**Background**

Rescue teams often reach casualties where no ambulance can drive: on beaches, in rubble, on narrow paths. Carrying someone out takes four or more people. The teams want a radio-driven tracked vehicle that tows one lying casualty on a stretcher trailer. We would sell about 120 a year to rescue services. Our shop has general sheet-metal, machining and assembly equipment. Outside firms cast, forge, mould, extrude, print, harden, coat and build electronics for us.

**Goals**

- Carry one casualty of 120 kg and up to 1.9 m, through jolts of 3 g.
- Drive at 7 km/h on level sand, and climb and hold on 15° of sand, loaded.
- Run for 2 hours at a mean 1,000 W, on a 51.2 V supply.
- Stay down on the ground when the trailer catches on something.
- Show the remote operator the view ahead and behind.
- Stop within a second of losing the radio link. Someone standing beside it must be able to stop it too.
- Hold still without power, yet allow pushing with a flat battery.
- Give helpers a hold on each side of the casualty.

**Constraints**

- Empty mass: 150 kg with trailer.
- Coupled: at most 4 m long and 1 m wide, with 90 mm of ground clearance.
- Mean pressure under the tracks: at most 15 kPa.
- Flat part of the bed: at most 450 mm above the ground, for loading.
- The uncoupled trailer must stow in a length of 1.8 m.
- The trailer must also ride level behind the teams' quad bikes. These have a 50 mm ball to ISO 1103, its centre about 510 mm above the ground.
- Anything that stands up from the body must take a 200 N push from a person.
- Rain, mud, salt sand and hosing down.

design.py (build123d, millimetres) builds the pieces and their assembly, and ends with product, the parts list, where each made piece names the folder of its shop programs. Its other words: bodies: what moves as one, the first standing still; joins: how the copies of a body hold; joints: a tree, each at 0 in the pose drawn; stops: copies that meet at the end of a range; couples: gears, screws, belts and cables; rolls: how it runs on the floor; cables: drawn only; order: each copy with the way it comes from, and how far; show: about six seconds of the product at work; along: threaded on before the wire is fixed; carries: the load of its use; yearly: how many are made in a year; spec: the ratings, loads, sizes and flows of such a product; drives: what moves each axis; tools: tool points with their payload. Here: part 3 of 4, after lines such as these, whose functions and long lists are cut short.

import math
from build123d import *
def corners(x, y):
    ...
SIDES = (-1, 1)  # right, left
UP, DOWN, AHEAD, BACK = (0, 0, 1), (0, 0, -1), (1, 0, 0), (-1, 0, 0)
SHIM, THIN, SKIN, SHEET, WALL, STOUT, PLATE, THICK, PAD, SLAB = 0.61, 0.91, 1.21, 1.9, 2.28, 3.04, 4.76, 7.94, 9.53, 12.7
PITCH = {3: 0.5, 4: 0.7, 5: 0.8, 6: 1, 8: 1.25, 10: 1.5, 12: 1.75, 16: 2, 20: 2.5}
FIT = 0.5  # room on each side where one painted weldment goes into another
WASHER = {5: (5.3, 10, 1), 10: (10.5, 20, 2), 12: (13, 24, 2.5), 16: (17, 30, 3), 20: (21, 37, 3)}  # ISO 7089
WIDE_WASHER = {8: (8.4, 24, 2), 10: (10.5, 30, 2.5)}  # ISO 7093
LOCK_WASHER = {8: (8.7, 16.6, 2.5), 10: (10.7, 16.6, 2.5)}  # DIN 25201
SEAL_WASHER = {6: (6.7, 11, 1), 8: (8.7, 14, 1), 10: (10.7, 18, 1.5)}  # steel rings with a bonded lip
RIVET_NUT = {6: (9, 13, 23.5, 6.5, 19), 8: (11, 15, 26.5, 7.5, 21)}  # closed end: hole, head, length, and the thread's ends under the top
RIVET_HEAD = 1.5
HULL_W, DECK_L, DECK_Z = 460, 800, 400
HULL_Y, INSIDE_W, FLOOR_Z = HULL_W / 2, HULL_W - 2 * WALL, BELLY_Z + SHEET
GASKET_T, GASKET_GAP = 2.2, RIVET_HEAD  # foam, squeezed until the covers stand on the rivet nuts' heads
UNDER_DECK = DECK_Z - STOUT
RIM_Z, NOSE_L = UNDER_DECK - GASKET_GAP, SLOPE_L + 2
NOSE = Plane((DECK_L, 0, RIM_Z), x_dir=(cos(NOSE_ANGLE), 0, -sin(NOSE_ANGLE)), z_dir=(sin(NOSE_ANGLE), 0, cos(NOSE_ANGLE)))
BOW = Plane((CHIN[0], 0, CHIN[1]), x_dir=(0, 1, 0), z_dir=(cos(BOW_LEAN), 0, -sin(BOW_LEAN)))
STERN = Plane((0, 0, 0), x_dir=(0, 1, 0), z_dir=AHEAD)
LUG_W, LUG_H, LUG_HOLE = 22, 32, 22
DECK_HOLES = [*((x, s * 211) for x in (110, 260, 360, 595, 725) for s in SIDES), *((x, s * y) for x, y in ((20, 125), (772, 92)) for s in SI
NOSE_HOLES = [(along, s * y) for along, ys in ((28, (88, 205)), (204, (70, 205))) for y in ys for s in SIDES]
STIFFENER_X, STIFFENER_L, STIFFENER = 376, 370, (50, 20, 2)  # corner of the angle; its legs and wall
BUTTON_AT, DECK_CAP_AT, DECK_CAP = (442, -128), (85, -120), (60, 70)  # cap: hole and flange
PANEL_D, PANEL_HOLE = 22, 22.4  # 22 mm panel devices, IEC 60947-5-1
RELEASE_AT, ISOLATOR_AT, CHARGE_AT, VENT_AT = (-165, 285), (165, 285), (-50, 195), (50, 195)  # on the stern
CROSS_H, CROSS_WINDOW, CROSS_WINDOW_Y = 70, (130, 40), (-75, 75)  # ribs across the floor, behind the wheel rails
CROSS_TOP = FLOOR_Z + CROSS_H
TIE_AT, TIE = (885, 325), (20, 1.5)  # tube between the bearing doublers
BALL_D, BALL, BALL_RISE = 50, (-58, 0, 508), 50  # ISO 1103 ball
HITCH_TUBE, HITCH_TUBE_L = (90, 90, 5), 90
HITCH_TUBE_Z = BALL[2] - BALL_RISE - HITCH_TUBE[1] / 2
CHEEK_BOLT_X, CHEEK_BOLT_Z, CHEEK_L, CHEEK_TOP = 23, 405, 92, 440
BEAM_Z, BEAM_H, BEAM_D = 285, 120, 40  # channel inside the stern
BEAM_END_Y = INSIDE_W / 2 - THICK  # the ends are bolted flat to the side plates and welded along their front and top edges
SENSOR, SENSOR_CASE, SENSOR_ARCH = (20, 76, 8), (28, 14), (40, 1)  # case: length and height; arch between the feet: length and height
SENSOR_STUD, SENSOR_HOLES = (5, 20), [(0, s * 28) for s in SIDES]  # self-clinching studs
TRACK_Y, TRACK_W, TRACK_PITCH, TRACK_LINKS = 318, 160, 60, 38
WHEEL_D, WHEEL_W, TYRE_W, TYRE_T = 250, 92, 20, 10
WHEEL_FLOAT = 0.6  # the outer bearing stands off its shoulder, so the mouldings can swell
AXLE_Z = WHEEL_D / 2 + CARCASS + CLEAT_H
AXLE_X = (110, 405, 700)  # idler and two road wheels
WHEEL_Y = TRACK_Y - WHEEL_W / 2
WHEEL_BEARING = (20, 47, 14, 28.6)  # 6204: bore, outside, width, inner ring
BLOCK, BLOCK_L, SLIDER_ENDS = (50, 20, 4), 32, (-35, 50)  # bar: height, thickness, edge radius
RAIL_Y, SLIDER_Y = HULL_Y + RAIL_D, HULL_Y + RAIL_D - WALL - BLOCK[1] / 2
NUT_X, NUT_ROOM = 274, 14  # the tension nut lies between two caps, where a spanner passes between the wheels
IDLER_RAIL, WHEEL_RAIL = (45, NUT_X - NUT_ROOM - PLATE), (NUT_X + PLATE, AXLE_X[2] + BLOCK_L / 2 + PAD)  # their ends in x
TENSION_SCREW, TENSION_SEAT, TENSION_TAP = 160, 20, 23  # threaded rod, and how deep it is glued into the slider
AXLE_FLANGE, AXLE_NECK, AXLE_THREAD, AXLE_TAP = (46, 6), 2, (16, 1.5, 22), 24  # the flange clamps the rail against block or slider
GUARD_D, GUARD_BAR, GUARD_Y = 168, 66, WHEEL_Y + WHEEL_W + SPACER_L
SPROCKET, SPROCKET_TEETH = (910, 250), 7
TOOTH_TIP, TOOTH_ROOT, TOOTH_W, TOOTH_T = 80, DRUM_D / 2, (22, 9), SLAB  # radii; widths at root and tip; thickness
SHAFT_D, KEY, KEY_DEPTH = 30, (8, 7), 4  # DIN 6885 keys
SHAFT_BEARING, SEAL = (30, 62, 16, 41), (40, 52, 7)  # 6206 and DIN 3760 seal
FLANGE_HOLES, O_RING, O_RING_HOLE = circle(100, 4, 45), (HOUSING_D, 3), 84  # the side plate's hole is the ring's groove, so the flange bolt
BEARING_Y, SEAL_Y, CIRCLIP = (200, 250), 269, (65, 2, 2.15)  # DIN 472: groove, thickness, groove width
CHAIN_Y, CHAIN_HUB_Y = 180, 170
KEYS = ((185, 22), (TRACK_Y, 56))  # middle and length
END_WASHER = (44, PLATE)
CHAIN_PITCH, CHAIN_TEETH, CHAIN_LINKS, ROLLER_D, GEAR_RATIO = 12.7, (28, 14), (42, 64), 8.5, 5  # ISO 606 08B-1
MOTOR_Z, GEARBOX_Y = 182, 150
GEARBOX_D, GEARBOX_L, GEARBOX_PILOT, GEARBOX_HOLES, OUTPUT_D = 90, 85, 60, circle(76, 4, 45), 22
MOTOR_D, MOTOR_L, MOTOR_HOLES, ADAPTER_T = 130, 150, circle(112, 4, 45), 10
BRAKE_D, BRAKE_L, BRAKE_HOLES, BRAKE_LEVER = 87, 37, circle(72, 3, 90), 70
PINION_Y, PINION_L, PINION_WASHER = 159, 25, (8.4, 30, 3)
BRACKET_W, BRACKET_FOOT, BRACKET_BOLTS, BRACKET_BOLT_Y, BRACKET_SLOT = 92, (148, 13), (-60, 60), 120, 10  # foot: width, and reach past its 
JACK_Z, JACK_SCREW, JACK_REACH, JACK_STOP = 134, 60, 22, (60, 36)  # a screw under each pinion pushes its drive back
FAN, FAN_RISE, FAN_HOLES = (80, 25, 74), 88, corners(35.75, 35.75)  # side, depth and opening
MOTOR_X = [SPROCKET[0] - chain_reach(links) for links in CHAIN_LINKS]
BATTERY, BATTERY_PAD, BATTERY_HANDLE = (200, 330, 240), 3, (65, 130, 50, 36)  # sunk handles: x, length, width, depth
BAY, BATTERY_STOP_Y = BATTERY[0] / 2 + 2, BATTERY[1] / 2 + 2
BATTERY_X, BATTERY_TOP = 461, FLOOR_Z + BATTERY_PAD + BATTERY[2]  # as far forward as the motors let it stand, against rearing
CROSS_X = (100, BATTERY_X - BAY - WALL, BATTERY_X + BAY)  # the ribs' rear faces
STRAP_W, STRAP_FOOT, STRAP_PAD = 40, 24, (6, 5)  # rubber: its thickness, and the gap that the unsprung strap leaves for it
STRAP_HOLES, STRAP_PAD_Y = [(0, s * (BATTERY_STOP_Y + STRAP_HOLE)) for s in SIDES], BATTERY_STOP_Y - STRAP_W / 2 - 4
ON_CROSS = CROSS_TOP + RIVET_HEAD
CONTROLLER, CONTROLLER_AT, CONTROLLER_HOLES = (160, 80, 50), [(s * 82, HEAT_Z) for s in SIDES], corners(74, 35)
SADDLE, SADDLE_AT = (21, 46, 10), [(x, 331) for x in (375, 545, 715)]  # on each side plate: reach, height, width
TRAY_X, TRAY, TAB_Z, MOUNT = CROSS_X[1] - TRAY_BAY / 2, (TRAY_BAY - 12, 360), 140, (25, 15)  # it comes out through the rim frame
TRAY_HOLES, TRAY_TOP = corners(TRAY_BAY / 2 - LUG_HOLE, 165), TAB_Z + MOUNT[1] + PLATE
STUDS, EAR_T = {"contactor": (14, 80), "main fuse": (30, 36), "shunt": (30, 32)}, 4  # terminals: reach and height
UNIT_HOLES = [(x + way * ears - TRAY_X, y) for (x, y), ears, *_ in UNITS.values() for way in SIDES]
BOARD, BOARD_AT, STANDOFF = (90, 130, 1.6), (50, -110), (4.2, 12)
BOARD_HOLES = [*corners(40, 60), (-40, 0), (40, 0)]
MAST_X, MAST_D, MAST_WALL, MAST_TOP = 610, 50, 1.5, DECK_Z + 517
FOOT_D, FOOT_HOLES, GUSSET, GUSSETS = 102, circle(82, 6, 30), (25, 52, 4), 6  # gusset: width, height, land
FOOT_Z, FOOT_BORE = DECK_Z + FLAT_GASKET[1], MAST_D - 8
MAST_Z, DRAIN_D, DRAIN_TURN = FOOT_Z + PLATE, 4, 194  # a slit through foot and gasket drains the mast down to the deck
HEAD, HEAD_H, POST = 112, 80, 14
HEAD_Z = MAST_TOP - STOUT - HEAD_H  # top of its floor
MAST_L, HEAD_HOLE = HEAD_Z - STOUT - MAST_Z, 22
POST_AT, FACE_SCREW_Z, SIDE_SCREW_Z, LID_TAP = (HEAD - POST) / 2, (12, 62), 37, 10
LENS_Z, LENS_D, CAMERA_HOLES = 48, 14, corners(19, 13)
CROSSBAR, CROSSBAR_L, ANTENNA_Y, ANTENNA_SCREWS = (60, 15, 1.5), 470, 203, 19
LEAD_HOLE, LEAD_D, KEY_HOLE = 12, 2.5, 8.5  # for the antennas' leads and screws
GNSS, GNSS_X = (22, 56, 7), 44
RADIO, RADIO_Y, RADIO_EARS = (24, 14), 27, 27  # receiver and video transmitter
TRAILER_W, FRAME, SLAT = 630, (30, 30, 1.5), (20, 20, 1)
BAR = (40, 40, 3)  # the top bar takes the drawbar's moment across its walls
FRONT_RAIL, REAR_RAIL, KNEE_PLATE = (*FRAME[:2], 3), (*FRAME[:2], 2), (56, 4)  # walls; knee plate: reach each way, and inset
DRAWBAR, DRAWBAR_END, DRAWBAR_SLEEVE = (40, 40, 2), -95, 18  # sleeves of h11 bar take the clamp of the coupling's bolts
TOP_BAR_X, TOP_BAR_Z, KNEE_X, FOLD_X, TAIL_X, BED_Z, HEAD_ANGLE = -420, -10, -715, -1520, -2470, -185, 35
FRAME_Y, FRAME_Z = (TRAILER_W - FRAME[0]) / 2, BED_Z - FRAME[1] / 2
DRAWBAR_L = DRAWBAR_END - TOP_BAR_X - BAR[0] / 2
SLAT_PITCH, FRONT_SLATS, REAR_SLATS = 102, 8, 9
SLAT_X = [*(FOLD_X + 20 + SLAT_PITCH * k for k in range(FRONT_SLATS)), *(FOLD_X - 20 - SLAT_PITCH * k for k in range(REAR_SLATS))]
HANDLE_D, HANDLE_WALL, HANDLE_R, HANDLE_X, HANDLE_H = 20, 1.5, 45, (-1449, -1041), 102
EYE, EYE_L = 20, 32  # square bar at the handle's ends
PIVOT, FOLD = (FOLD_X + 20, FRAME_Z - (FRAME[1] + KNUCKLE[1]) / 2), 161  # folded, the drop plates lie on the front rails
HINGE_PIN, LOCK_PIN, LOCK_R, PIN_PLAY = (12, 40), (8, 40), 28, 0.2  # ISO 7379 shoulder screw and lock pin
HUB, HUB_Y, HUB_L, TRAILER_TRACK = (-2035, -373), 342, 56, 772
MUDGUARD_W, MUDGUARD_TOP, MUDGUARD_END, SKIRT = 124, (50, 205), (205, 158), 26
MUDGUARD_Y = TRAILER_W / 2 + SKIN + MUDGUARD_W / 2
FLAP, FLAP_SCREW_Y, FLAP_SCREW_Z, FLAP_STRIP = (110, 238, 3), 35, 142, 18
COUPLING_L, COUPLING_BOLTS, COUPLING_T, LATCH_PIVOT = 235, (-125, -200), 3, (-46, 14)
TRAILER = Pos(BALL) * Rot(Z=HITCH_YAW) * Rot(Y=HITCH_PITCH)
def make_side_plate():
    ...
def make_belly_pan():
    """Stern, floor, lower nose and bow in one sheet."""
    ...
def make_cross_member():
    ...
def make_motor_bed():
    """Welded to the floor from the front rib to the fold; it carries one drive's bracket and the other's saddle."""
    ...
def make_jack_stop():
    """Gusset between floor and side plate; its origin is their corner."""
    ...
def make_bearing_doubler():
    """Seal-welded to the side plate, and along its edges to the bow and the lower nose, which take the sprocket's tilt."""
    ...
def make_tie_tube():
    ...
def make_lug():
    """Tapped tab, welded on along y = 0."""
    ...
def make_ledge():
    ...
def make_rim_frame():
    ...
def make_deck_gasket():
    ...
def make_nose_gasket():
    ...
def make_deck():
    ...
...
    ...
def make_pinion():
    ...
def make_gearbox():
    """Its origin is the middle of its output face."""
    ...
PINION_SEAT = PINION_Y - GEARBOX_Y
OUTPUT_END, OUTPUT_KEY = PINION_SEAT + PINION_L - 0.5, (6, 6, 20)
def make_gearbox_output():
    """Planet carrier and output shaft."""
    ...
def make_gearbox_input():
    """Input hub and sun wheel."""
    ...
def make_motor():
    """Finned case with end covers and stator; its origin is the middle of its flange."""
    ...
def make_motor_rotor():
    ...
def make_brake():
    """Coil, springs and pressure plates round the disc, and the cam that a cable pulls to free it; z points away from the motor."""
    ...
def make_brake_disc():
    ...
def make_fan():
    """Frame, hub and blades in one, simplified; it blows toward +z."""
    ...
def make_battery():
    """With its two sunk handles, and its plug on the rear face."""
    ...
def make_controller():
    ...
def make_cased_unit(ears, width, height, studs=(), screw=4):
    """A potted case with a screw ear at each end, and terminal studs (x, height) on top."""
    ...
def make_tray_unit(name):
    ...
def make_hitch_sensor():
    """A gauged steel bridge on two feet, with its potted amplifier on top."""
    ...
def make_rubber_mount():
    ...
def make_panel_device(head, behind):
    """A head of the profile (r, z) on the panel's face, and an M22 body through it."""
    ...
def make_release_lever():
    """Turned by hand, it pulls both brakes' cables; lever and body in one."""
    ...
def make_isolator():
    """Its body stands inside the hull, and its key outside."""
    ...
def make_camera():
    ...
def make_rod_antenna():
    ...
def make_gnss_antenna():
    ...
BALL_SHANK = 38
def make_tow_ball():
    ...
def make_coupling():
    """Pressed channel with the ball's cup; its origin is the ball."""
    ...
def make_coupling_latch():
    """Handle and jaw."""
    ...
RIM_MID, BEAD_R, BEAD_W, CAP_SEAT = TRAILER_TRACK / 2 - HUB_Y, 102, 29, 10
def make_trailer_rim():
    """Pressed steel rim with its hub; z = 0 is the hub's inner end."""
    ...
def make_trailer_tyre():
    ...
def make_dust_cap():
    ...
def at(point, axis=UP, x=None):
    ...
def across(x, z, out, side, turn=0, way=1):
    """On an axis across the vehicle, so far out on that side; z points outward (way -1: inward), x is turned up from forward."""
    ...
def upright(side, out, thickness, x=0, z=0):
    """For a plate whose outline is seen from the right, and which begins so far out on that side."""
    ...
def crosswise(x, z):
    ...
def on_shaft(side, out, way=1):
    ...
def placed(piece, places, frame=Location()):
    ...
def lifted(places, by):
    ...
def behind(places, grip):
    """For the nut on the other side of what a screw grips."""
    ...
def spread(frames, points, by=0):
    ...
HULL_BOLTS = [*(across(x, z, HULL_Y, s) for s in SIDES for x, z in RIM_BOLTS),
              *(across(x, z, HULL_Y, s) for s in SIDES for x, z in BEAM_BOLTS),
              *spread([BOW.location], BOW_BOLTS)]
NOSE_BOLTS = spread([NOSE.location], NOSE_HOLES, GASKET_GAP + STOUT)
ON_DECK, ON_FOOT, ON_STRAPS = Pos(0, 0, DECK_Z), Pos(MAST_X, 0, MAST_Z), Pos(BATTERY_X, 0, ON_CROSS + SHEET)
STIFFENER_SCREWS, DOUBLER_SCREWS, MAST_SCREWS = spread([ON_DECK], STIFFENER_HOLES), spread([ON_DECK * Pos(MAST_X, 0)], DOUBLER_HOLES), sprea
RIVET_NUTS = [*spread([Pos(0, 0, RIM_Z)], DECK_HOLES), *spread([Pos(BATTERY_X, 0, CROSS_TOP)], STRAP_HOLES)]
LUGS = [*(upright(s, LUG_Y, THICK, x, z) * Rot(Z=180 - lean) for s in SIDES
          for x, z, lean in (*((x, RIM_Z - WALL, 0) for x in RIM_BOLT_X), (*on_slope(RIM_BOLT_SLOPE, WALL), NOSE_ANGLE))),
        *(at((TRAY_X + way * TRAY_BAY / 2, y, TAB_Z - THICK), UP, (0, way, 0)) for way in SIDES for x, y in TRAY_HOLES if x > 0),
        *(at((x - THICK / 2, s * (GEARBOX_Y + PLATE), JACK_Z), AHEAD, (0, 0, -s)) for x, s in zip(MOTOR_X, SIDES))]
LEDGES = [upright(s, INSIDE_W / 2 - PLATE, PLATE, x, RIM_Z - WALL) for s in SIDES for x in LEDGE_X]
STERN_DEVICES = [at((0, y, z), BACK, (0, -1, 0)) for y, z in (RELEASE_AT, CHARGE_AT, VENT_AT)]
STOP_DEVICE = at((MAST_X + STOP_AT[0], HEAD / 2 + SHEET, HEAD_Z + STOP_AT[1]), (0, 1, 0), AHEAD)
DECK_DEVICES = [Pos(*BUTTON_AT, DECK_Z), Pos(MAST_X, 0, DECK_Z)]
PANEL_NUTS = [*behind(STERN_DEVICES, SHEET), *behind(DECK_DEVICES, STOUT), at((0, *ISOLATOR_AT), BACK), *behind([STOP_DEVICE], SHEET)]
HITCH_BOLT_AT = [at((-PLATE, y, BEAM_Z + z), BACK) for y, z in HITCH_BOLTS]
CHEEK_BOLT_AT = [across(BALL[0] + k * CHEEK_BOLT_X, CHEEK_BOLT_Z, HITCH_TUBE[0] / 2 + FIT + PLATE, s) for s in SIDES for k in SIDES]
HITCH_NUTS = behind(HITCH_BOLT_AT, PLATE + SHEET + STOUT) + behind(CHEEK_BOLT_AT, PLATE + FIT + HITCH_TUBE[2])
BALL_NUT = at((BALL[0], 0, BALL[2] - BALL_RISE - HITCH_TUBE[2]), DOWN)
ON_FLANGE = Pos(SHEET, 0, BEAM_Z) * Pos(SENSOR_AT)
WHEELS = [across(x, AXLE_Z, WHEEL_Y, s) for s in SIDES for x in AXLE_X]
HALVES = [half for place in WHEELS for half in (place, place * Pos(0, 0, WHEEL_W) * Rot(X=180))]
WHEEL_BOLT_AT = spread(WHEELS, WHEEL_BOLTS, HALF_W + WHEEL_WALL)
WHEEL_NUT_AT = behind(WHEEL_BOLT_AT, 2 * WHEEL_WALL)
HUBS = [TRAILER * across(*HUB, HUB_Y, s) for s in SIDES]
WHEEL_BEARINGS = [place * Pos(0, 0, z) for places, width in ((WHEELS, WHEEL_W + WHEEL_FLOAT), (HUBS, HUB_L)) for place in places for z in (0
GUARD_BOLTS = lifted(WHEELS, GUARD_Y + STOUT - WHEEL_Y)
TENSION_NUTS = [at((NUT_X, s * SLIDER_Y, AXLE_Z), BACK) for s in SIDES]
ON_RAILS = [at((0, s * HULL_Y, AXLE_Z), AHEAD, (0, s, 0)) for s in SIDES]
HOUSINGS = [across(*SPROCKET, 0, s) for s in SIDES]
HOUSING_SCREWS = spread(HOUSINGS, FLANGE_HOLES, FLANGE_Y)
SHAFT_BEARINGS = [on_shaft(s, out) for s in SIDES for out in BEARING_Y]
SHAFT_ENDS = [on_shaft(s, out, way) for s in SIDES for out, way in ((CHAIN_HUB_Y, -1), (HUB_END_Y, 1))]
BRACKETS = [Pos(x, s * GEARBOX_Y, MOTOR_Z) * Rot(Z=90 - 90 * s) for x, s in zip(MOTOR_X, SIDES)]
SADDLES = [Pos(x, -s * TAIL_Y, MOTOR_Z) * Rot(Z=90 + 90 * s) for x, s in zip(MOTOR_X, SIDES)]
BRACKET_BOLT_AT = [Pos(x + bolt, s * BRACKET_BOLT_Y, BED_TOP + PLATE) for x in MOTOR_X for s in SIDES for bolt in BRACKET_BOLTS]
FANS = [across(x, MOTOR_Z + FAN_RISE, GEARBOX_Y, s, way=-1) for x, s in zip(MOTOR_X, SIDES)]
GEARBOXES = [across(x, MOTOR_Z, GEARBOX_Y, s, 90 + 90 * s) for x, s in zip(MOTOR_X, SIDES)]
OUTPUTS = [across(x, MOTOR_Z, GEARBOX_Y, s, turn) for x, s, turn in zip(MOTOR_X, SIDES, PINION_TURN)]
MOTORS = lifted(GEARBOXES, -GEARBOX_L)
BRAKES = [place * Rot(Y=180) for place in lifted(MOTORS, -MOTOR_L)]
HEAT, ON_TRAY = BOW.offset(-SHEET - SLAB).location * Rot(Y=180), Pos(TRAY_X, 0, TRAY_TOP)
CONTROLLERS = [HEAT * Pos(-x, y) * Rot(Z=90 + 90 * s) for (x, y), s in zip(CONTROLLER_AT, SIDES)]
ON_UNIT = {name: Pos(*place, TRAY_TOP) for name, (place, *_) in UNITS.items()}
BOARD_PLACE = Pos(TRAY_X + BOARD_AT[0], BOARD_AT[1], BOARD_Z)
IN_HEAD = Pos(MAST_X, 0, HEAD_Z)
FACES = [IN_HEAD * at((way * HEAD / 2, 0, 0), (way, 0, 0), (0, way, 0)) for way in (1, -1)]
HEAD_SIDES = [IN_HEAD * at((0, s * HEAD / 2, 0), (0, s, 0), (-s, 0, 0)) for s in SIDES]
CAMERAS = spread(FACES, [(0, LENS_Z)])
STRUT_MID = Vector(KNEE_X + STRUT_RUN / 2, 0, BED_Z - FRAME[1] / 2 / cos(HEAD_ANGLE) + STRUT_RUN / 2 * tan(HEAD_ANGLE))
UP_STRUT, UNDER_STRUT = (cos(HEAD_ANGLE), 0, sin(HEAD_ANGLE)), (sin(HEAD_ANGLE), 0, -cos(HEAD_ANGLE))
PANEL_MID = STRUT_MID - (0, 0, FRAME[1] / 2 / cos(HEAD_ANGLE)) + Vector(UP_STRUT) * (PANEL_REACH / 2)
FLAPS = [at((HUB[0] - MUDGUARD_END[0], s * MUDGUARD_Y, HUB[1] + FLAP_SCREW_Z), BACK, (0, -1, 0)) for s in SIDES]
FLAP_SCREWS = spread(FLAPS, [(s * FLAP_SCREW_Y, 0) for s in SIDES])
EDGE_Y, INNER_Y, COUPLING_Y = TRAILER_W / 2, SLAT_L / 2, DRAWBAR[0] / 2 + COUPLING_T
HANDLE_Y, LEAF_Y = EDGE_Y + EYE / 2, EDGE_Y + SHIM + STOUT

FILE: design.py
HINGE_BOLTS = [across(*PIVOT, LEAF_Y, s) for s in SIDES]
STOP_BEHIND, SOCKET_BEHIND, BUTTON_BEHIND, MAST_SOCKET = 38, 40, 32, (12, 40)


if __name__ == "__main__":
    assembly = Compound(children=[
        make_belly_pan(),  # Belly pan-1
        *placed(make_side_plate(), [upright(s, INSIDE_W / 2, WALL) for s in SIDES]),  # Side plate
        *placed(make_cross_member(), [Pos(x, 0, FLOOR_Z + CROSS_H / 2) * STERN.location for x in CROSS_X]),  # Cross member
        *placed(make_motor_bed(), [Pos(0, s * BRACKET_BOLT_Y, FLOOR_Z) for s in SIDES]),  # Motor bed
        *placed(make_jack_stop(), [at((x + JACK_REACH + PLATE / 2, s * INSIDE_W / 2, FLOOR_Z), (-s, 0, 0), (0, -s, 0)) for x, s in zip(MOTOR_X, SIDES)]),  # Jack stop
        *placed(make_battery_stop(), [at((BATTERY_X, s * BATTERY_STOP_Y, CROSS_TOP), DOWN, (-s, 0, 0)) for s in SIDES]),  # Battery stop
        *placed(make_bearing_doubler(), [upright(s, INSIDE_W / 2 - THICK, THICK) for s in SIDES]),  # Bearing doubler
        across(*TIE_AT, 0, 1) * make_tie_tube(),  # Tie tube-1
        *placed(make_lug(), LUGS),  # Lug
        *placed(make_ledge(), LEDGES),  # Ledge
        make_rim_frame(),  # Rim frame-1
        *placed(make_rivet_nut(6), RIVET_NUTS),  # Rivet nut
        *placed(make_rivet_nut(8), spread([NOSE.location], NOSE_HOLES)),  # Nose rivet nut
        Pos(0, 0, RIM_Z) * make_deck_gasket(),  # Deck gasket-1
        NOSE.location * make_nose_gasket(),  # Nose gasket-1
        Pos(0, 0, UNDER_DECK) * make_deck(),  # Deck-1
        Pos(*DECK_CAP_AT, DECK_Z) * make_grommet(DECK_CAP[0], STOUT, 0, (DECK_CAP[1] - DECK_CAP[0]) / 2),  # Deck cap-1
        at((STIFFENER_X, 0, UNDER_DECK), DOWN, (0, -1, 0)) * make_deck_stiffener(),  # Deck stiffener-1
        Pos(MAST_X, 0, UNDER_DECK - PAD) * make_mast_doubler(),  # Mast doubler-1
        NOSE.offset(GASKET_GAP).location * make_nose_plate(),  # Nose plate-1
        *placed(make_ring(*WIDE_WASHER[8]), HULL_BOLTS + NOSE_BOLTS),  # Hull washer
        *placed(make_button_screw(8, 16), lifted(HULL_BOLTS, WIDE_WASHER[8][2])),  # Hull bolt
        *placed(make_button_screw(8, 20), lifted(NOSE_BOLTS, WIDE_WASHER[8][2])),  # Nose bolt
        *placed(make_ring(*SEAL_WASHER[6]), STIFFENER_SCREWS + DOUBLER_SCREWS + MAST_SCREWS),  # Deck washer
        *placed(make_button_screw(6, 16), spread([ON_DECK], DECK_HOLES) + lifted(STIFFENER_SCREWS, SEAL_WASHER[6][2])),  # Deck screw
        *placed(make_nut(6), behind(STIFFENER_SCREWS, STOUT + STIFFENER[2])),  # Stiffener nut
        *placed(make_button_screw(6, 16), lifted(DOUBLER_SCREWS, SEAL_WASHER[6][2])),  # Doubler screw
        Pos(SHEET, 0, BEAM_Z) * make_hitch_beam(),  # Hitch beam-1
        *placed(make_beam_end(), [upright(s, BEAM_END_Y, THICK, SHEET, BEAM_Z) for s in SIDES]),  # Beam end
        *placed(make_clinch_stud(*SENSOR_STUD), spread([ON_FLANGE], SENSOR_HOLES, -STOUT)),  # Sensor stud
        ON_FLANGE * make_hitch_sensor(),  # Hitch sensor-1
        *placed(make_nut(SENSOR_STUD[0]), spread([ON_FLANGE], SENSOR_HOLES, SENSOR[2])),  # Sensor nut
        Pos(-PLATE, 0, BEAM_Z) * STERN.location * make_hitch_plate(),  # Hitch plate-1
        *placed(make_hitch_cheek(), [upright(s, HITCH_TUBE[0] / 2 + FIT, PLATE, BALL[0], CHEEK_BOLT_Z) for s in SIDES]),  # Hitch cheek
        Pos(BALL[0], 0, HITCH_TUBE_Z) * make_hitch_tube(),  # Hitch tube-1
        *placed(make_ring(*SEAL_WASHER[10]), HITCH_BOLT_AT),  # Hitch washer
        *placed(make_hex_bolt(10, 25), lifted(HITCH_BOLT_AT, SEAL_WASHER[10][2]) + CHEEK_BOLT_AT),  # Hitch bolt
        *placed(make_nut(10), HITCH_NUTS),  # Hitch nut
        Pos(BALL) * make_tow_ball(),  # Tow ball-1
        BALL_NUT * make_ring(*WASHER[20]),  # Ball washer-1
        BALL_NUT * Pos(0, 0, WASHER[20][2]) * make_nut(20),  # Ball nut-1
        *placed(make_wheel_rail(), [across(0, AXLE_Z, HULL_Y, s) for s in SIDES]),  # Wheel rail
        *placed(make_idler_rail(), [across(0, AXLE_Z, HULL_Y, s) for s in SIDES]),  # Idler rail
        *placed(make_rail_cap(), [rail * Pos(0, 0, x) for rail in ON_RAILS for x in (IDLER_RAIL[1], NUT_X)]),  # Rail cap
        *placed(make_rail_plug(), [rail * Pos(0, 0, x) for rail in ON_RAILS for x in (IDLER_RAIL[0], WHEEL_RAIL[1] - PAD)]),  # Rail plug
        *placed(make_axle_block(), [across(x, AXLE_Z, SLIDER_Y, s) for s in SIDES for x in AXLE_X[1:]]),  # Axle block
        *placed(make_slider(), [across(AXLE_X[0], AXLE_Z, SLIDER_Y, s) for s in SIDES]),  # Slider
        *placed(make_ring(*WASHER[10]), TENSION_NUTS),  # Tension washer
        *placed(make_threaded_rod(10, TENSION_SCREW), [at((AXLE_X[0] + SLIDER_ENDS[1] - TENSION_SEAT, s * SLIDER_Y, AXLE_Z), BACK) for s in SIDES]),  # Tension screw
        *placed(make_nut(10), lifted(TENSION_NUTS, WASHER[10][2])),  # Tension nut
        *placed(make_stub_axle(), lifted(WHEELS, RAIL_Y - WHEEL_Y)),  # Stub axle
        *placed(make_wheel_half(), HALVES),  # Wheel half
        *placed(make_wheel_tyre(), HALVES),  # Wheel tyre
        *placed(make_ring(*WASHER[5]), WHEEL_BOLT_AT + WHEEL_NUT_AT),  # Wheel washer
        *placed(make_cap_screw(5, 20), lifted(WHEEL_BOLT_AT, WASHER[5][2])),  # Wheel bolt
        *placed(make_nut(5), lifted(WHEEL_NUT_AT, WASHER[5][2])),  # Wheel nut
        *placed(make_inner_ring(*WHEEL_BEARING), WHEEL_BEARINGS),  # Wheel bearing inner
        *placed(make_outer_ring(*WHEEL_BEARING), WHEEL_BEARINGS),  # Wheel bearing outer
        *placed(make_bearing_spacer(), lifted(WHEELS, WHEEL_BEARING[2])),  # Bearing spacer
        *placed(make_wheel_spacer(), lifted(WHEELS, WHEEL_W + WHEEL_FLOAT)),  # Wheel spacer
        *placed(make_wheel_guard(), [upright(s, GUARD_Y, STOUT, AXLE_X[1], AXLE_Z) for s in SIDES]),  # Wheel guard
        *placed(make_ring(*WIDE_WASHER[10]), GUARD_BOLTS),  # Guard washer
        *placed(make_button_screw(10, 25), lifted(GUARD_BOLTS, WIDE_WASHER[10][2])),  # Guard bolt
        *placed(make_track(), [at((SPROCKET[0], s * TRACK_Y, SPROCKET[1]), (0, -1, 0), AHEAD) for s in SIDES]),  # Track
        *placed(make_o_ring(*O_RING), lifted(HOUSINGS, HULL_Y - WALL / 2)),  # Housing O-ring
        *placed(make_bearing_housing(), HOUSINGS),  # Bearing housing
        *placed(make_ring(*SEAL_WASHER[8]), HOUSING_SCREWS),  # Housing washer
        *placed(make_cap_screw(8, 20), lifted(HOUSING_SCREWS, SEAL_WASHER[8][2])),  # Housing screw
        *placed(make_ring(*SEAL), lifted(HOUSINGS, SEAL_Y)),  # Shaft seal
        *placed(make_inner_ring(*SHAFT_BEARING), SHAFT_BEARINGS),  # Shaft bearing inner
        *placed(make_outer_ring(*SHAFT_BEARING), SHAFT_BEARINGS),  # Shaft bearing outer
        *placed(make_circlip(), lifted(HOUSINGS, BEARING_Y[0] - CIRCLIP[1])),  # Circlip
        *placed(make_drive_shaft(), [on_shaft(s, 0) for s in SIDES]),  # Drive shaft
        *placed(make_shaft_spacer(), [on_shaft(s, BEARING_Y[0] + SHAFT_BEARING[2]) for s in SIDES]),  # Shaft spacer
        *placed(make_key(*KEY, KEYS[0][1]), [on_shaft(s, KEYS[0][0]) * Pos(SHAFT_D / 2 - KEY_DEPTH, 0) for s in SIDES]),  # Chain wheel key
        *placed(make_key(*KEY, KEYS[1][1]), [on_shaft(s, KEYS[1][0]) * Pos(SHAFT_D / 2 - KEY_DEPTH, 0) for s in SIDES]),  # Sprocket key
        *placed(make_sprocket_plate(), [on_shaft(s, TRACK_Y - TOOTH_T / 2) for s in SIDES]),  # Sprocket plate
        *placed(make_sprocket_drum(), [on_shaft(s, TRACK_Y + way * TOOTH_T / 2, way) for s in SIDES for way in (-1, 1)]),  # Sprocket drum
        *placed(make_chain_wheel(), [on_shaft(s, CHAIN_HUB_Y) for s in SIDES]),  # Chain wheel
        *placed(make_end_washer(), SHAFT_ENDS),  # End washer
        *placed(make_ring(*LOCK_WASHER[10]), lifted(SHAFT_ENDS, END_WASHER[1])),  # Lock washer
        *placed(make_hex_bolt(10, 25), lifted(SHAFT_ENDS, END_WASHER[1] + LOCK_WASHER[10][2])),  # End screw
        at((SPROCKET[0], -CHAIN_Y, SPROCKET[1]), (0, -1, 0), AHEAD) * make_chain(0),  # Short chain-1
        at((SPROCKET[0], CHAIN_Y, SPROCKET[1]), (0, -1, 0), AHEAD) * make_chain(1),  # Long chain-1
        *placed(make_motor_bracket(), BRACKETS),  # Motor bracket
        *placed(make_motor_saddle(), SADDLES),  # Motor saddle
        *placed(make_hex_bolt(8, JACK_SCREW), [at((x + JACK_REACH - JACK_SCREW, s * (GEARBOX_Y + PLATE + LUG_HOLE), JACK_Z), BACK) for x, s in zip(MOTOR_X, SIDES)]),  # Jack screw
        *placed(make_fan(), FANS),  # Fan
        *placed(make_cap_screw(4, 30), spread(FANS, FAN_HOLES, FAN[1])),  # Fan screw
        *placed(make_ring(*LOCK_WASHER[8]), BRACKET_BOLT_AT),  # Bracket washer
        *placed(make_cap_screw(8, 16), lifted(BRACKET_BOLT_AT, LOCK_WASHER[8][2])),  # Bracket bolt
        *placed(make_gearbox(), GEARBOXES),  # Gearbox
        *placed(make_gearbox_input(), GEARBOXES),  # Gearbox input
        *placed(make_gearbox_output(), OUTPUTS),  # Gearbox output
        *placed(make_cap_screw(8, 20), spread(GEARBOXES, GEARBOX_HOLES, PLATE)),  # Gearbox screw
        *placed(make_key(*OUTPUT_KEY), spread(OUTPUTS, [(OUTPUT_D / 2 - 3.5, 0)], PINION_SEAT + PINION_L / 2)),  # Pinion key
        *placed(make_pinion(), lifted(OUTPUTS, PINION_SEAT)),  # Pinion
        *placed(make_ring(*PINION_WASHER), lifted(OUTPUTS, PINION_SEAT + PINION_L)),  # Pinion washer
        *placed(make_cap_screw(8, 16), lifted(OUTPUTS, PINION_SEAT + PINION_L + PINION_WASHER[2])),  # Pinion screw
        *placed(make_motor(), MOTORS),  # Motor
        *placed(make_motor_rotor(), MOTORS),  # Motor rotor
        *placed(make_cap_screw(6, 20), spread(MOTORS, MOTOR_HOLES, ADAPTER_T)),  # Motor screw
        *placed(make_cap_screw(6, 16), spread(BRAKES, SADDLE_HOLES, PLATE)),  # Saddle screw
        *placed(make_brake(), BRAKES),  # Brake
        *placed(make_brake_disc(), [place * Rot(Z=180) for place in BRAKES]),  # Brake disc
        *placed(make_cap_screw(4, 45), spread(BRAKES, BRAKE_HOLES, BRAKE_L)),  # Brake screw
        Pos(BATTERY_X, 0, FLOOR_Z) * make_battery_pad(),  # Battery pad-1
        Pos(BATTERY_X, 0, FLOOR_Z + BATTERY_PAD) * make_battery(),  # Battery-1
        crosswise(BATTERY_X, ON_CROSS) * make_battery_strap(),  # Battery strap-1
        *placed(make_strap_pad(), [Pos(BATTERY_X, s * STRAP_PAD_Y, BATTERY_TOP + STRAP_PAD[1] - STRAP_PAD[0]) for s in SIDES]),  # Strap pad
        *placed(make_cap_screw(6, 16), spread([ON_STRAPS], STRAP_HOLES)),  # Strap screw
        *placed(make_cable_saddle(), [across(x, z, INSIDE_W / 2, s, way=-1) for s in SIDES for x, z in SADDLE_AT]),  # Cable saddle
        BOW.offset(-SHEET - SLAB).location * make_heat_plate(),  # Heat plate-1
        *placed(make_controller(), CONTROLLERS),  # Motor controller
        *placed(make_cap_screw(4, 12), spread(CONTROLLERS, CONTROLLER_HOLES, EAR_T)),  # Power unit screw
        STERN_DEVICES[0] * make_release_lever(),  # Release lever-1
        STOP_DEVICE * make_panel_device([(15, 0), (15, 10), (10, 12), (10, 20), (20, 22), (20, 28), (12, 34)], STOP_BEHIND),  # Stop button-1
        STERN_DEVICES[1] * make_panel_device([(15, 0), (15, 16), (13, 18)], SOCKET_BEHIND),  # Charge socket-1
        STERN_DEVICES[2] * make_panel_device([(14, 0), (14, 6), (10, 9)], 13),  # Vent-1
        at((SHEET, *ISOLATOR_AT), AHEAD, (0, 1, 0)) * make_isolator(),  # Isolator-1
        DECK_DEVICES[0] * make_panel_device([(15, 0), (15, 6), (13, 8), (10, 8), (10, 9)], BUTTON_BEHIND),  # Power button-1
        DECK_DEVICES[1] * make_panel_device([(14, 0), (14, MAST_SOCKET[0])], MAST_SOCKET[1]),  # Mast socket-1
        *placed(make_nut(PANEL_D), PANEL_NUTS),  # Panel nut
        *placed(make_rubber_mount(), spread([Pos(TRAY_X, 0, TAB_Z)], TRAY_HOLES)),  # Rubber mount
        ON_TRAY * Pos(0, 0, -PLATE) * make_tray(),  # Tray-1
        *placed(make_cap_screw(8, 12), spread([ON_TRAY], TRAY_HOLES)),  # Tray screw
        ON_UNIT["contactor"] * make_tray_unit("contactor"),  # Contactor-1
        ON_UNIT["main fuse"] * make_tray_unit("main fuse"),  # Main fuse-1
        ON_UNIT["shunt"] * make_tray_unit("shunt"),  # Shunt-1
        ON_UNIT["resistor"] * make_tray_unit("resistor"),  # Precharge resistor-1
        ON_UNIT["precharge"] * make_tray_unit("precharge"),  # Precharge relay-1
        ON_UNIT["charge fuse"] * make_tray_unit("charge fuse"),  # Charge fuse-1
        ON_UNIT["auxiliary fuse"] * make_tray_unit("auxiliary fuse"),  # Auxiliary fuse-1
        ON_UNIT["24 V"] * make_tray_unit("24 V"),  # Converter 24 V-1
        ON_UNIT["12 V"] * make_tray_unit("12 V"),  # Converter 12 V-1
        ON_UNIT["fuse block"] * make_tray_unit("fuse block"),  # Fuse block-1
        ON_UNIT["tilt"] * make_tray_unit("tilt"),  # Tilt sensor-1
        *placed(make_cap_screw(4, 10), spread([ON_TRAY], UNIT_HOLES, EAR_T)),  # Tray unit screw
        *placed(make_ring(3, *STANDOFF), spread([BOARD_PLACE], BOARD_HOLES, -STANDOFF[1])),  # Standoff
        BOARD_PLACE * make_control_board(),  # Control board-1
        *placed(make_button_screw(3, 8), spread([BOARD_PLACE], BOARD_HOLES, BOARD[2])),  # Board screw
        Pos(MAST_X, 0, DECK_Z) * make_mast_gasket(),  # Mast gasket-1
        Pos(MAST_X, 0, FOOT_Z) * make_mast_foot(),  # Mast foot-1
        *placed(make_cap_screw(6, 20), lifted(MAST_SCREWS, SEAL_WASHER[6][2])),  # Mast screw
        ON_FOOT * make_mast_tube(),  # Mast tube-1
        *placed(make_mast_gusset(), [Pos(MAST_X, 0, z) * Rot(Z=360 * k / GUSSETS) * Pos(MAST_D / 2, 0) * Rot(X=flip) for z, flip in ((MAST_Z, 90), (HEAD_Z - STOUT, -90)) for k in range(GUSSETS)]),  # Mast gusset
        IN_HEAD * Pos(0, 0, -STOUT) * make_head_floor(),  # Head floor-1
        IN_HEAD * make_grommet(HEAD_HOLE, STOUT, HEAD_HOLE - 3),  # Mast grommet-1
        *placed(make_head_post(), spread([IN_HEAD], corners(POST_AT, POST_AT))),  # Head post
        *placed(make_head_face(), FACES),  # Head face
        *placed(make_button_screw(4, 8), spread(FACES, [(s * POST_AT, z) for s in SIDES for z in FACE_SCREW_Z], SHEET)),  # Face screw
        HEAD_SIDES[0] * make_head_side(),  # Head side-1

        HEAD_SIDES[1] * make_stop_panel(),  # Stop panel-1
        *placed(make_button_screw(5, 10), spread(HEAD_SIDES, [(s * POST_AT, SIDE_SCREW_Z) for s in SIDES], SHEET)),  # Side screw
        *placed(make_camera(), CAMERAS),  # Camera
        *placed(make_button_screw(3, 8), spread(CAMERAS, CAMERA_HOLES, SHEET)),  # Camera screw
        IN_HEAD * Pos(0, -RADIO_Y) * make_cased_unit(RADIO_EARS, *RADIO, screw=3),  # Video transmitter-1
        IN_HEAD * Pos(0, RADIO_Y) * make_cased_unit(RADIO_EARS, *RADIO, screw=3),  # Receiver-1
        *placed(make_button_screw(3, 8), spread([IN_HEAD], RADIO_HOLES, EAR_T)),  # Radio screw
        IN_HEAD * Pos(0, 0, HEAD_H) * make_head_lid(),  # Head lid-1
        *placed(make_button_screw(4, 10), spread([IN_HEAD], corners(POST_AT, POST_AT), HEAD_H + STOUT)),  # Lid screw
        IN_HEAD * crosswise(0, HEAD_H - CROSSBAR[1] / 2) * make_crossbar(),  # Crossbar-1
        *placed(make_grommet(LEAD_HOLE, CROSSBAR[2], LEAD_D), [at((0, s * RADIO_Y, HEAD_H - CROSSBAR[1]), DOWN) for s in SIDES], IN_HEAD),  # Crossbar grommet
        *placed(make_tube_plug(*CROSSBAR), [at((0, s * CROSSBAR_L / 2, HEAD_H - CROSSBAR[1] / 2), (0, s, 0), AHEAD) for s in SIDES], IN_HEAD),  # Crossbar plug
        *placed(make_grommet(KEY_HOLE, CROSSBAR[2], 0), [at((x, y, HEAD_H - CROSSBAR[1]), DOWN) for x, y in corners(ANTENNA_SCREWS, ANTENNA_Y)], IN_HEAD),  # Key hole plug
        IN_HEAD * Pos(0, -ANTENNA_Y, HEAD_H) * make_rod_antenna(),  # Rod antenna-1
        IN_HEAD * Pos(0, ANTENNA_Y, HEAD_H) * make_rod_antenna(),  # Command antenna-1
        *placed(make_button_screw(4, 8), [at((x, y, HEAD_H - CROSSBAR[2]), DOWN) for x, y in corners(ANTENNA_SCREWS, ANTENNA_Y)], IN_HEAD),  # Antenna screw
        IN_HEAD * Pos(GNSS_X, 0, HEAD_H + STOUT) * make_gnss_antenna(),  # GNSS antenna-1
        *placed(make_front_rail(), [Pos(FOLD_X, s * FRAME_Y, FRAME_Z) for s in SIDES], TRAILER),  # Front rail
        *placed(make_rear_rail(), [Pos(TAIL_X, s * FRAME_Y, FRAME_Z) for s in SIDES], TRAILER),  # Rear rail
        TRAILER * crosswise(KNEE_X - FRAME[0] / 2, FRAME_Z - FRAME[1]) * make_knee_bar(),  # Knee bar-1
        TRAILER * crosswise(TAIL_X + FRAME[0] / 2, FRAME_Z) * make_tail_bar(),  # Tail bar-1
        TRAILER * crosswise(TOP_BAR_X, TOP_BAR_Z) * make_top_bar(),  # Top bar-1
        *placed(make_strut(), [at(STRUT_MID + (0, s * FRAME_Y, 0), (0, -1, 0), UP_STRUT) for s in SIDES], TRAILER),  # Strut
        *placed(make_knee_plate(), [upright(s, INNER_Y - STOUT, STOUT, KNEE_X, BED_Z) for s in SIDES], TRAILER),  # Knee plate
        TRAILER * Pos(DRAWBAR_END - DRAWBAR_L, 0, TOP_BAR_Z) * make_drawbar(),  # Drawbar-1
        *placed(make_drawbar_sleeve(), [across(x, TOP_BAR_Z, -DRAWBAR[0] / 2, 1) for x in COUPLING_BOLTS], TRAILER),  # Drawbar sleeve
        *placed(make_drawbar_gusset(), [at((DRAWBAR_END - DRAWBAR_L, s * DRAWBAR[0] / 2, TOP_BAR_Z + 12), (0, 0, s), AHEAD) for s in SIDES], TRAILER),  # Drawbar gusset
        TRAILER * at(PANEL_MID, UNDER_STRUT, UP_STRUT) * make_head_panel(),  # Head panel-1
        *placed(make_slat(), [crosswise(x, BED_Z - SLAT[1] / 2) for x in SLAT_X], TRAILER),  # Slat
        *placed(make_tube_plug(*FRAME), [across(KNEE_X - FRAME[0] / 2, FRAME_Z - FRAME[1], EDGE_Y, s) for s in SIDES], TRAILER),  # Frame plug
        *placed(make_tube_plug(*REAR_RAIL), [at((TAIL_X, s * FRAME_Y, FRAME_Z), BACK, UP) for s in SIDES], TRAILER),  # Tail plug
        *placed(make_tube_plug(*BAR), [across(TOP_BAR_X, TOP_BAR_Z, EDGE_Y, s) for s in SIDES], TRAILER),  # Top bar plug
        *placed(make_hinge_leaf(), [upright(s, LEAF_Y - STOUT, STOUT, *PIVOT) for s in SIDES], TRAILER),  # Hinge leaf
        *placed(make_inner_leaf(), [upright(s, INNER_Y - SHIM - STOUT, STOUT, *PIVOT) for s in SIDES], TRAILER),  # Inner leaf
        *placed(make_leaf_shim(), [upright(s, out, SHIM, *PIVOT) for s in SIDES for out in (EDGE_Y, INNER_Y - SHIM)], TRAILER),  # Leaf shim
        *placed(make_hinge_knuckle(), [Pos(PIVOT[0], s * FRAME_Y, PIVOT[1]) for s in SIDES], TRAILER),  # Hinge knuckle
        *placed(make_ring(*WASHER[12]), HINGE_BOLTS, TRAILER),  # Hinge washer
        *placed(make_shoulder_screw(), lifted(HINGE_BOLTS, WASHER[12][2]), TRAILER),  # Hinge bolt
        *placed(make_nut(10), behind(HINGE_BOLTS, HINGE_PIN[1] - WASHER[12][2]), TRAILER),  # Hinge nut
        *placed(make_lock_pin(), spread(HINGE_BOLTS, LOCK_HOLES[:1]), TRAILER),  # Lock pin
        *placed(make_handle(), [Pos(HANDLE_X[0], s * HANDLE_Y, FRAME_Z) for s in SIDES], TRAILER),  # Handle
        *placed(make_handle_eye(), [Pos(x, s * HANDLE_Y, FRAME_Z) for s in SIDES for x in HANDLE_X], TRAILER),  # Handle eye
        *placed(make_button_screw(8, 60), [across(x, FRAME_Z, HANDLE_Y + EYE / 2, s) for s in SIDES for x in HANDLE_X], TRAILER),  # Handle bolt
        *placed(make_nut(8), [across(x, FRAME_Z, INNER_Y, s, way=-1) for s in SIDES for x in HANDLE_X], TRAILER),  # Handle nut
        *placed(make_drop_plate(), [at((HUB[0], s * FRAME_Y, HUB[1]), (0, -1, 0), AHEAD) for s in SIDES], TRAILER),  # Drop plate
        TRAILER * across(*HUB, 0, 1, -90) * make_axle_tube(),  # Axle tube-1
        *placed(make_spindle(), HUBS),  # Spindle
        *placed(make_trailer_rim(), HUBS),  # Trailer rim
        *placed(make_trailer_tyre(), lifted(HUBS, RIM_MID)),  # Trailer tyre
        *placed(make_hub_spacer(), lifted(HUBS, WHEEL_BEARING[2])),  # Hub spacer
        *placed(make_ring(*WASHER[16]), lifted(HUBS, HUB_L)),  # Hub washer
        *placed(make_nut(16), lifted(HUBS, HUB_L + WASHER[16][2])),  # Hub nut
        *placed(make_dust_cap(), lifted(HUBS, HUB_L + CAP_SEAT)),  # Dust cap
        *placed(make_mudguard(), [Pos(HUB[0], s * MUDGUARD_Y, HUB[1]) for s in SIDES], TRAILER),  # Mudguard
        *placed(make_mudguard_skirt(), [upright(s, out, SKIN, *HUB) for s in SIDES for out in (EDGE_Y, MUDGUARD_Y + MUDGUARD_W / 2)], TRAILER),  # Mudguard skirt
        *placed(make_mud_flap(), FLAPS, TRAILER),  # Mud flap
        *placed(make_flap_strip(), lifted(FLAPS, FLAP[2]), TRAILER),  # Flap strip
        *placed(make_button_screw(5, 16), lifted(FLAP_SCREWS, FLAP[2] + SHEET), TRAILER),  # Flap screw
        *placed(make_nut(5), behind(FLAP_SCREWS, SKIN), TRAILER),  # Flap nut
        TRAILER * make_coupling(),  # Coupling-1
        TRAILER * make_coupling_latch(),  # Coupling latch-1
        *placed(make_hex_bolt(12, 65), [across(x, TOP_BAR_Z, COUPLING_Y, -1) for x in COUPLING_BOLTS], TRAILER),  # Coupling bolt
        *placed(make_nut(12), [across(x, TOP_BAR_Z, COUPLING_Y, 1) for x in COUPLING_BOLTS], TRAILER),  # Coupling nut
    ])


# The product

OLIVE, GREEN, ZINC, RUBBER, BLACK = "#4b503c paint", "#1f3b2b paint", "zinc steel", "black rubber", "black plastic"
MILD, STRONG, ALLOY, SHEET_ALU, BAR_ALU = "mild steel S235", "structural steel S355", "alloy steel 42CrMo4", "aluminium 5052-H32", "aluminium 6061-T6"
MADE = {
    (MILD, OLIVE): ["Belly pan", "Side plate", "Cross member", "Motor bed", "Jack stop", "Battery stop", "Bearing doubler", "Tie tube", "Lug", "Ledge", "Rim frame", "Beam end",
                    "Wheel rail", "Idler rail", "Rail cap", "Axle block", "Motor bracket", "Motor saddle", "Mast foot", "Mast tube", "Mast gusset", "Head floor", "Head post",
                    "Head face", "Head side", "Stop panel", "Head lid", "Crossbar"],
    (STRONG, OLIVE): ["Hitch beam"],
    (STRONG, "#2b2d26 paint"): ["Hitch plate", "Hitch cheek", "Hitch tube"],
    (MILD, ZINC): ["Slider", "Bearing spacer", "Wheel spacer", "Hub spacer", "Shaft spacer", "End washer", "Battery strap", "Flap strip"],
    (ALLOY, ZINC): ["Stub axle"],
    (ALLOY, "blackened steel"): ["Drive shaft", "Sprocket plate"],
    (SHEET_ALU, OLIVE): ["Deck", "Nose plate", "Wheel guard"],
    (SHEET_ALU, "aluminium"): ["Tray"],
    (BAR_ALU, "aluminium"): ["Heat plate", "Mast doubler", "Deck stiffener"],
    (BAR_ALU, OLIVE): ["Bearing housing", "Sprocket drum"],
    ("PA6-GF30", BLACK): ["Wheel half"],
    ("rubber NR", RUBBER): ["Wheel tyre"],
    ("rubber NBR", RUBBER): ["Mast gasket"],
    ("rubber EPDM", RUBBER): ["Battery pad", "Strap pad", "Rail plug", "Mud flap"],
    ("foam", "black foam"): ["Deck gasket", "Nose gasket"],
    ("FR4", "green plastic"): ["Control board"],
    (STRONG, GREEN): ["Front rail", "Rear rail", "Knee bar", "Tail bar", "Top bar", "Strut", "Knee plate", "Drawbar", "Slat", "Hinge leaf", "Inner leaf", "Hinge knuckle",
                      "Drop plate", "Axle tube", "Spindle"],
    (MILD, GREEN): ["Drawbar gusset", "Drawbar sleeve", "Head panel", "Leaf shim", "Handle", "Handle eye", "Mudguard", "Mudguard skirt"],
}
# Screws that go into tapped holes or rivet nuts are fitted with threadlocker
STANDARD = {
    "ISO7380 M8x16": ["Hull bolt"], "ISO7380 M8x20": ["Nose bolt"], "ISO7380 M6x16": ["Deck screw", "Doubler screw"], "ISO7380 M8x60": ["Handle bolt"],
    "ISO7380 M10x25": ["Guard bolt"], "ISO7380 M3x8": ["Board screw", "Camera screw", "Radio screw"], "ISO7380 M4x8": ["Face screw", "Antenna screw"],
    "ISO7380 M4x10": ["Lid screw"], "ISO7380 M5x10": ["Side screw"], "ISO7380 M5x16": ["Flap screw"],
    "ISO4762 M8x20": ["Housing screw", "Gearbox screw"], "ISO4762 M8x16": ["Bracket bolt", "Pinion screw"], "ISO4762 M8x12": ["Tray screw"], "ISO4762 M5x20": ["Wheel bolt"],
    "ISO4762 M6x20": ["Motor screw", "Mast screw"], "ISO4762 M6x16": ["Strap screw", "Saddle screw"], "ISO4762 M4x45": ["Brake screw"], "ISO4762 M4x30": ["Fan screw"],
    "ISO4762 M4x12": ["Power unit screw"], "ISO4762 M4x10": ["Tray unit screw"],
    f"ROD M10x{TENSION_SCREW}": ["Tension screw"], f"ISO4017 M8x{JACK_SCREW}": ["Jack screw"], "ISO4017 M10x25": ["End screw", "Hitch bolt"], "ISO4017 M12x65": ["Coupling bolt"],
    "ISO7040 M5": ["Flap nut", "Wheel nut", "Sensor nut"], "ISO7040 M6": ["Stiffener nut"], "ISO7040 M8": ["Handle nut"], "ISO7040 M10": ["Hitch nut", "Hinge nut", "Tension nut"],
    "ISO7040 M12": ["Coupling nut"], "ISO7040 M16": ["Hub nut"], "ISO7040 M20": ["Ball nut"],
    "ISO7089 M5": ["Wheel washer"], "ISO7089 M10": ["Tension washer"], "ISO7089 M12": ["Hinge washer"], "ISO7089 M16": ["Hub washer"], "ISO7089 M20": ["Ball washer"],
    f"STANDOFF M3x{STANDOFF[1]}": ["Standoff"], f"STUD M{SENSOR_STUD[0]}x{SENSOR_STUD[1]}": ["Sensor stud"], f"ORING {O_RING[0]}x{O_RING[1]}": ["Housing O-ring"],
}
MOTOR_NAME = "brushless motor 48 V 2.2 kW, 3300 rpm, 6.4 Nm rated, 12.8 Nm peak, with Hall sensors and thermistor"
GEARBOX_NAME = f"planetary gearbox {GEARBOX_D} mm, {GEAR_RATIO}:1, 110 Nm"
BRAKE_NAME = "spring-applied brake 4 Nm, 24 V 20 W, with hand release"  # 40 Nm a track: 25 hold a loaded 15 degree slope, and 58 would pitch the tractor onto its nose
COUPLING_NAME = "ball coupling 50 mm, 750 kg, for 40 mm square tube, with sprung safety catch"
BEARING_NAME = "ball bearing 6206-2RS 30x62x16"
WHEEL_BEARING_NAME = "ball bearing 6204-2RS C3 20x47x14"
WHEEL_NAME = "pneumatic wheel 3.25-8 on a steel rim with hub for 6204 bearings, 150 kg"


def thread(d, start, end, points=((0, 0),), male=False, pitch=None):
    return [{"male": male, "d": d, "pitch": pitch or PITCH[d], "from": [x, y, start], "to": [x, y, end]} for x, y in points]


def bought(name, finish, material, grams, threads=None):
    return {"bought": name, "finish": finish, "material": material, "grams": grams, **({"threads": threads} if threads else {})}


PANEL_THREAD = thread(PANEL_D, 0, -12, male=True, pitch=1)
ANTENNA_THREADS = thread(4, 0, 7.5, [(s * ANTENNA_SCREWS, 0) for s in SIDES])
PIECES = {
    **{name: {"folder": name.lower().replace(" ", "_"), "material": material, "finish": finish} for (material, finish), names in MADE.items() for name in names},
    **{name: {"bought": size} for size, names in STANDARD.items() for name in names},
    "Hull washer": bought("bonded sealing washer 8.4x24x2 with EPDM face", ZINC, "steel", 6),
    "Guard washer": bought("wide washer ISO 7093 10.5x30x2.5", ZINC, "steel", 12),
    "Deck washer": bought("bonded seal M6, 6.7x11x1, NBR lip", ZINC, "steel", 0.5),
    "Housing washer": bought("bonded seal M8, 8.7x14x1, NBR lip", ZINC, "steel", 0.7),
    "Hitch washer": bought("bonded seal M10, 10.7x18x1.5, NBR lip", ZINC, "steel", 1.8),
    "Lock washer": bought("wedge-lock washer pair M10, DIN 25201", ZINC, "steel", 2.2),
    "Bracket washer": bought("wide wedge-lock washer pair M8, DIN 25201", ZINC, "steel", 2.8),
    "Rivet nut": bought("closed-end rivet nut M6, knurled, grip 1 to 3.5", ZINC, "steel", 7, thread(6, RIVET_HEAD - RIVET_NUT[6][3], RIVET_HEAD - RIVET_NUT[6][4])),
    "Nose rivet nut": bought("closed-end rivet nut M8, knurled, grip 1 to 3.5", ZINC, "steel", 11, thread(8, RIVET_HEAD - RIVET_NUT[8][3], RIVET_HEAD - RIVET_NUT[8][4])),
    "Mast grommet": bought(f"grommet for a {HEAD_HOLE} mm hole", RUBBER, "rubber EPDM", 1),
    "Crossbar grommet": bought(f"sealing grommet for a {LEAD_HOLE} mm hole and a {LEAD_D} mm lead", RUBBER, "rubber EPDM", 0.6),
    "Key hole plug": bought(f"blanking plug for a {KEY_HOLE} mm hole", RUBBER, "rubber EPDM", 0.4),
    "Deck cap": bought(f"blanking plug for a {DECK_CAP[0]} mm hole", "#4b503c plastic", "rubber EPDM", 20),
    "Hinge bolt": bought(f"shoulder screw ISO 7379 {HINGE_PIN[0]}x{HINGE_PIN[1]}, M10", ZINC, "steel", 60, thread(HINGE_THREAD[0], -HINGE_PIN[1], -HINGE_PIN[1] - HINGE_THREAD[1], male=True)),
    "Lock pin": bought(f"ball lock pin {LOCK_PIN[0]}x{LOCK_PIN[1]}", "steel", "stainless steel", 35),
    "Cable saddle": bought(f"self-adhesive cable saddle {SADDLE[0]} x {SADDLE[1]}", BLACK, "PA6", 3),
    "Pinion washer": bought("shaft end washer 8.4x30x3", ZINC, "steel", 15),
    "Panel nut": bought("panel nut M22x1", "nickel", "brass", 8, thread(PANEL_D, 0, 4, pitch=1)),
    "Tow ball": bought("tow ball 50 mm ISO 1103, M20 shank", ZINC, "steel", 790, thread(20, -BALL_RISE - 4, -BALL_RISE - BALL_SHANK, male=True)),
    "Track": bought(f"corded rubber track belt {TRACK_W} x {TRACK_PITCH} x {TRACK_LINKS}, with a cross rod and a steel drive clip at every pitch", "#33312e rubber", "rubber", 6500),
    "Shaft seal": bought("double-lip shaft seal DIN 3760 40x52x7 NBR", RUBBER, "rubber NBR", 11),
    "Shaft bearing inner": bought(BEARING_NAME, "steel", "steel", 60),
    "Shaft bearing outer": bought(BEARING_NAME, "steel", "steel", 140),
    "Wheel bearing inner": bought(WHEEL_BEARING_NAME, "steel", "steel", 30),
    "Wheel bearing outer": bought(WHEEL_BEARING_NAME, "steel", "steel", 80),
    "Circlip": {**bought("circlip DIN 472 62x2", "blackened steel", "spring steel", 11), "flexible": True},
    "Chain wheel key": bought(f"parallel key DIN 6885 8x7x{KEYS[0][1]}", "steel", "steel", 9),
    "Sprocket key": bought(f"parallel key DIN 6885 8x7x{KEYS[1][1]}", "steel", "steel", 24),
    "Pinion key": bought("parallel key DIN 6885 6x6x20", "steel", "steel", 5),
    "Chain wheel": bought("chain sprocket 08B-1, 28 teeth, bore 30 with keyway", "blackened steel", "steel", 700),
    "Pinion": bought("chain sprocket 08B-1, 14 teeth, bore 22 with keyway", "blackened steel", "steel", 220),
    "Short chain": bought(f"roller chain 08B-1, {CHAIN_LINKS[0]} links", "steel", "steel", 370),
    "Long chain": bought(f"roller chain 08B-1, {CHAIN_LINKS[1]} links", "steel", "steel", 570),
    "Gearbox": bought(GEARBOX_NAME, "aluminium", "aluminium", 1900, thread(8, 0, -17, GEARBOX_HOLES)),
    "Gearbox input": bought(GEARBOX_NAME, "steel", "steel", 220),
    "Gearbox output": bought(GEARBOX_NAME, "steel", "steel", 790, thread(8, OUTPUT_END, OUTPUT_END - 19)),
    "Motor": bought(MOTOR_NAME, "black paint", "aluminium", 4400, thread(6, 0, -13, MOTOR_HOLES) + thread(4, -MOTOR_L, 13 - MOTOR_L, BRAKE_HOLES)
                    + thread(6, -MOTOR_L, 15 - MOTOR_L, SADDLE_HOLES)),
    "Motor rotor": bought(MOTOR_NAME, "steel", "steel", 2000),
    "Brake": bought(BRAKE_NAME, ZINC, "steel", 800),
    "Brake disc": bought(BRAKE_NAME, "steel", "steel", 80),
    "Release lever": bought("locking lever for two Bowden cables, 22 mm panel mount, sealed, with a 24 V 6 A switch that opens as it leaves its rest", "#2b2d26 paint", "aluminium", 160, PANEL_THREAD),
    "Fan": bought(f"axial fan {FAN[0]} x {FAN[1]}, 24 V 3.5 W", BLACK, "PBT-GF30", 85),
    "Battery": bought("LiFePO4 battery pack 51.2 V 50 Ah, 150 A, with protection board, thermistor, handles and two-pole plug", "#24456e plastic", "ABS", 20000),
    "Motor controller": bought("brushless motor controller 48 V, 60 A rated, 120 A peak, CAN, with a separate 24 V logic supply as its enable", "aluminium", "aluminium", 850),
    "Contactor": bought("sealed contactor 200 A, coil 24 V 5 W", BLACK, "PA6-GF30", 380),
    "Main fuse": bought("fuse 150 A 58 V in its holder", BLACK, "PA6-GF30", 90),
    "Shunt": bought("current shunt 200 A 75 mV with isolated amplifier", "brass", "brass", 120),
    "Precharge resistor": bought("precharge resistor 100 ohm 50 W", "gold", "aluminium", 30),
    "Precharge relay": bought("relay 60 V DC 5 A, coil 24 V 1 W", BLACK, "PA6", 35),
    "Charge fuse": bought("fuse 25 A 58 V in its holder", BLACK, "PA6-GF30", 25),
    "Auxiliary fuse": bought("fuse 10 A 58 V in its holder", BLACK, "PA6-GF30", 25),
    "Stop button": bought("latching emergency stop switch 22 mm, 24 V 6 A, IP67", "#c0281e plastic", "PA6", 60, PANEL_THREAD),
    "Charge socket": bought("charge socket 22 mm, 58 V 20 A, with cap", BLACK, "PA6", 40, PANEL_THREAD),
    "Vent": bought("membrane vent M22", BLACK, "PA6", 10, PANEL_THREAD),
    "Isolator": bought("battery isolator switch 60 V 200 A with key", "#c0281e plastic", "PA6-GF30", 220, PANEL_THREAD),
    "Power button": bought("latching push switch 22 mm, 60 V 2 A, IP67", "#3a3a38 plastic", "aluminium", 35, PANEL_THREAD),
    "Mast socket": bought("sealed bulkhead connector 22 mm, 10 poles, IP68, with potted leads above and its plug below", BLACK, "PA6", 45, PANEL_THREAD),
    "Rubber mount": bought("rubber mount 25 x 15, M8 stud and M8 bush", RUBBER, "rubber", 25, thread(8, 0, -8, male=True) + thread(8, MOUNT[1], MOUNT[1] - 9)),
    "Converter 24 V": bought("DC converter 48 V to 24 V 5 A", "aluminium", "aluminium", 280),
    "Converter 12 V": bought("DC converter 48 V to 12 V 3 A", "aluminium", "aluminium", 200),
    "Fuse block": bought("fuse block 58 V, two 5 A blade fuses, with enable relay", BLACK, "PA6", 80),
    "Tilt sensor": bought("two-axis tilt sensor with gyro, 5 V, CAN", BLACK, "ABS", 45),
    "Hitch sensor": bought("bolt-on strain sensor for steel, 1000 um/m each way, 500 Hz, 5 V, CAN, IP67", "nickel", "steel", 80),
    "Camera": bought("sealed day and night camera 12 V 1.5 W", BLACK, "aluminium", 45, thread(3, 0, -8, CAMERA_HOLES)),
    "Video transmitter": bought("potted video transmitter 1.3 GHz, 12 V 6 W, two inputs, IP67", "aluminium", "aluminium", 35),
    "Receiver": bought("potted command receiver 433 MHz with GNSS, 12 V 1 W, IP67", BLACK, "ABS", 25),
    "Rod antenna": bought("rod antenna 1.3 GHz, flange mount", "#2f352b plastic", "ASA", 130, ANTENNA_THREADS),
    "Command antenna": bought("closed rod antenna 433 MHz with coiled element, 3 mm wall, flange mount", "#2f352b plastic", "ASA", 130, ANTENNA_THREADS),
    "GNSS antenna": bought("GNSS antenna, self-adhesive", BLACK, "ABS", 15),
    "Crossbar plug": bought("ribbed tube plug 60 x 15", BLACK, "LDPE", 5),
    "Frame plug": bought("ribbed tube plug 30 x 30", BLACK, "LDPE", 5),
    "Tail plug": bought("ribbed tube plug 30 x 30 for 2 mm walls", BLACK, "LDPE", 5),
    "Top bar plug": bought("ribbed tube plug 40 x 40 for 3 mm walls", BLACK, "LDPE", 9),
    "Trailer rim": bought(WHEEL_NAME, ZINC, "steel", 1500),
    "Trailer tyre": bought(WHEEL_NAME, "#2e2e30 rubber", "rubber", 1500),
    "Dust cap": bought("hub dust cap 47 mm", BLACK, "LDPE", 10),
    "Coupling": bought(COUPLING_NAME, ZINC, "steel", 900),
    "Coupling latch": bought(COUPLING_NAME, ZINC, "steel", 300),
}
PIECES["Stub axle"]["threads"] = thread(AXLE_THREAD[0], -AXLE_NECK - AXLE_RELIEF[1], -AXLE_THREAD[2], male=True, pitch=AXLE_THREAD[1])
PIECES["Stub axle"]["threads"] += thread(10, AXLE_END, AXLE_END - AXLE_TAP)
PIECES["Axle block"]["threads"] = thread(AXLE_THREAD[0], BLOCK[1] / 2, -BLOCK[1] / 2, pitch=AXLE_THREAD[1])
PIECES["Slider"]["threads"] = [*PIECES["Axle block"]["threads"], {**thread(10, 0, 0)[0], "from": [SLIDER_ENDS[1], 0, 0], "to": [SLIDER_ENDS[1] - TENSION_TAP, 0, 0]}]
HANDS = ("right", "left")
CHAINS = ("Short chain-1", "Long chain-1")


def some(name, first, last=None):
    """Copies first to last; with one number, the first so many."""
    return [f"{name}-{n}" for n in (range(first, last + 1) if last else range(1, first + 1))]


def share(k, count, *names):
    """The copies of these pieces that belong to unit k, when each unit has so many."""
    return [copy for name in names for copy in some(name, k * count + 1, (k + 1) * count)]


def one(k, name):
    return f"{name}-{k + 1}"


def carried(point):
    return list((TRAILER * Pos(point)).position)


def tilted(way):
    return list(Vector(carried(way)) - Vector(BALL))


def wheel_name(n):
    return f"{HANDS[n // 3]} {('idler', 'middle wheel', 'front wheel')[n % 3]}"


FRONT_HALF = [*share(0, 2, "Front rail", "Strut", "Knee plate", "Drawbar gusset", "Drawbar sleeve", "Hinge knuckle"), *some("Slat", FRONT_SLATS), "Knee bar-1", "Top bar-1", "Drawbar-1", "Head panel-1"]
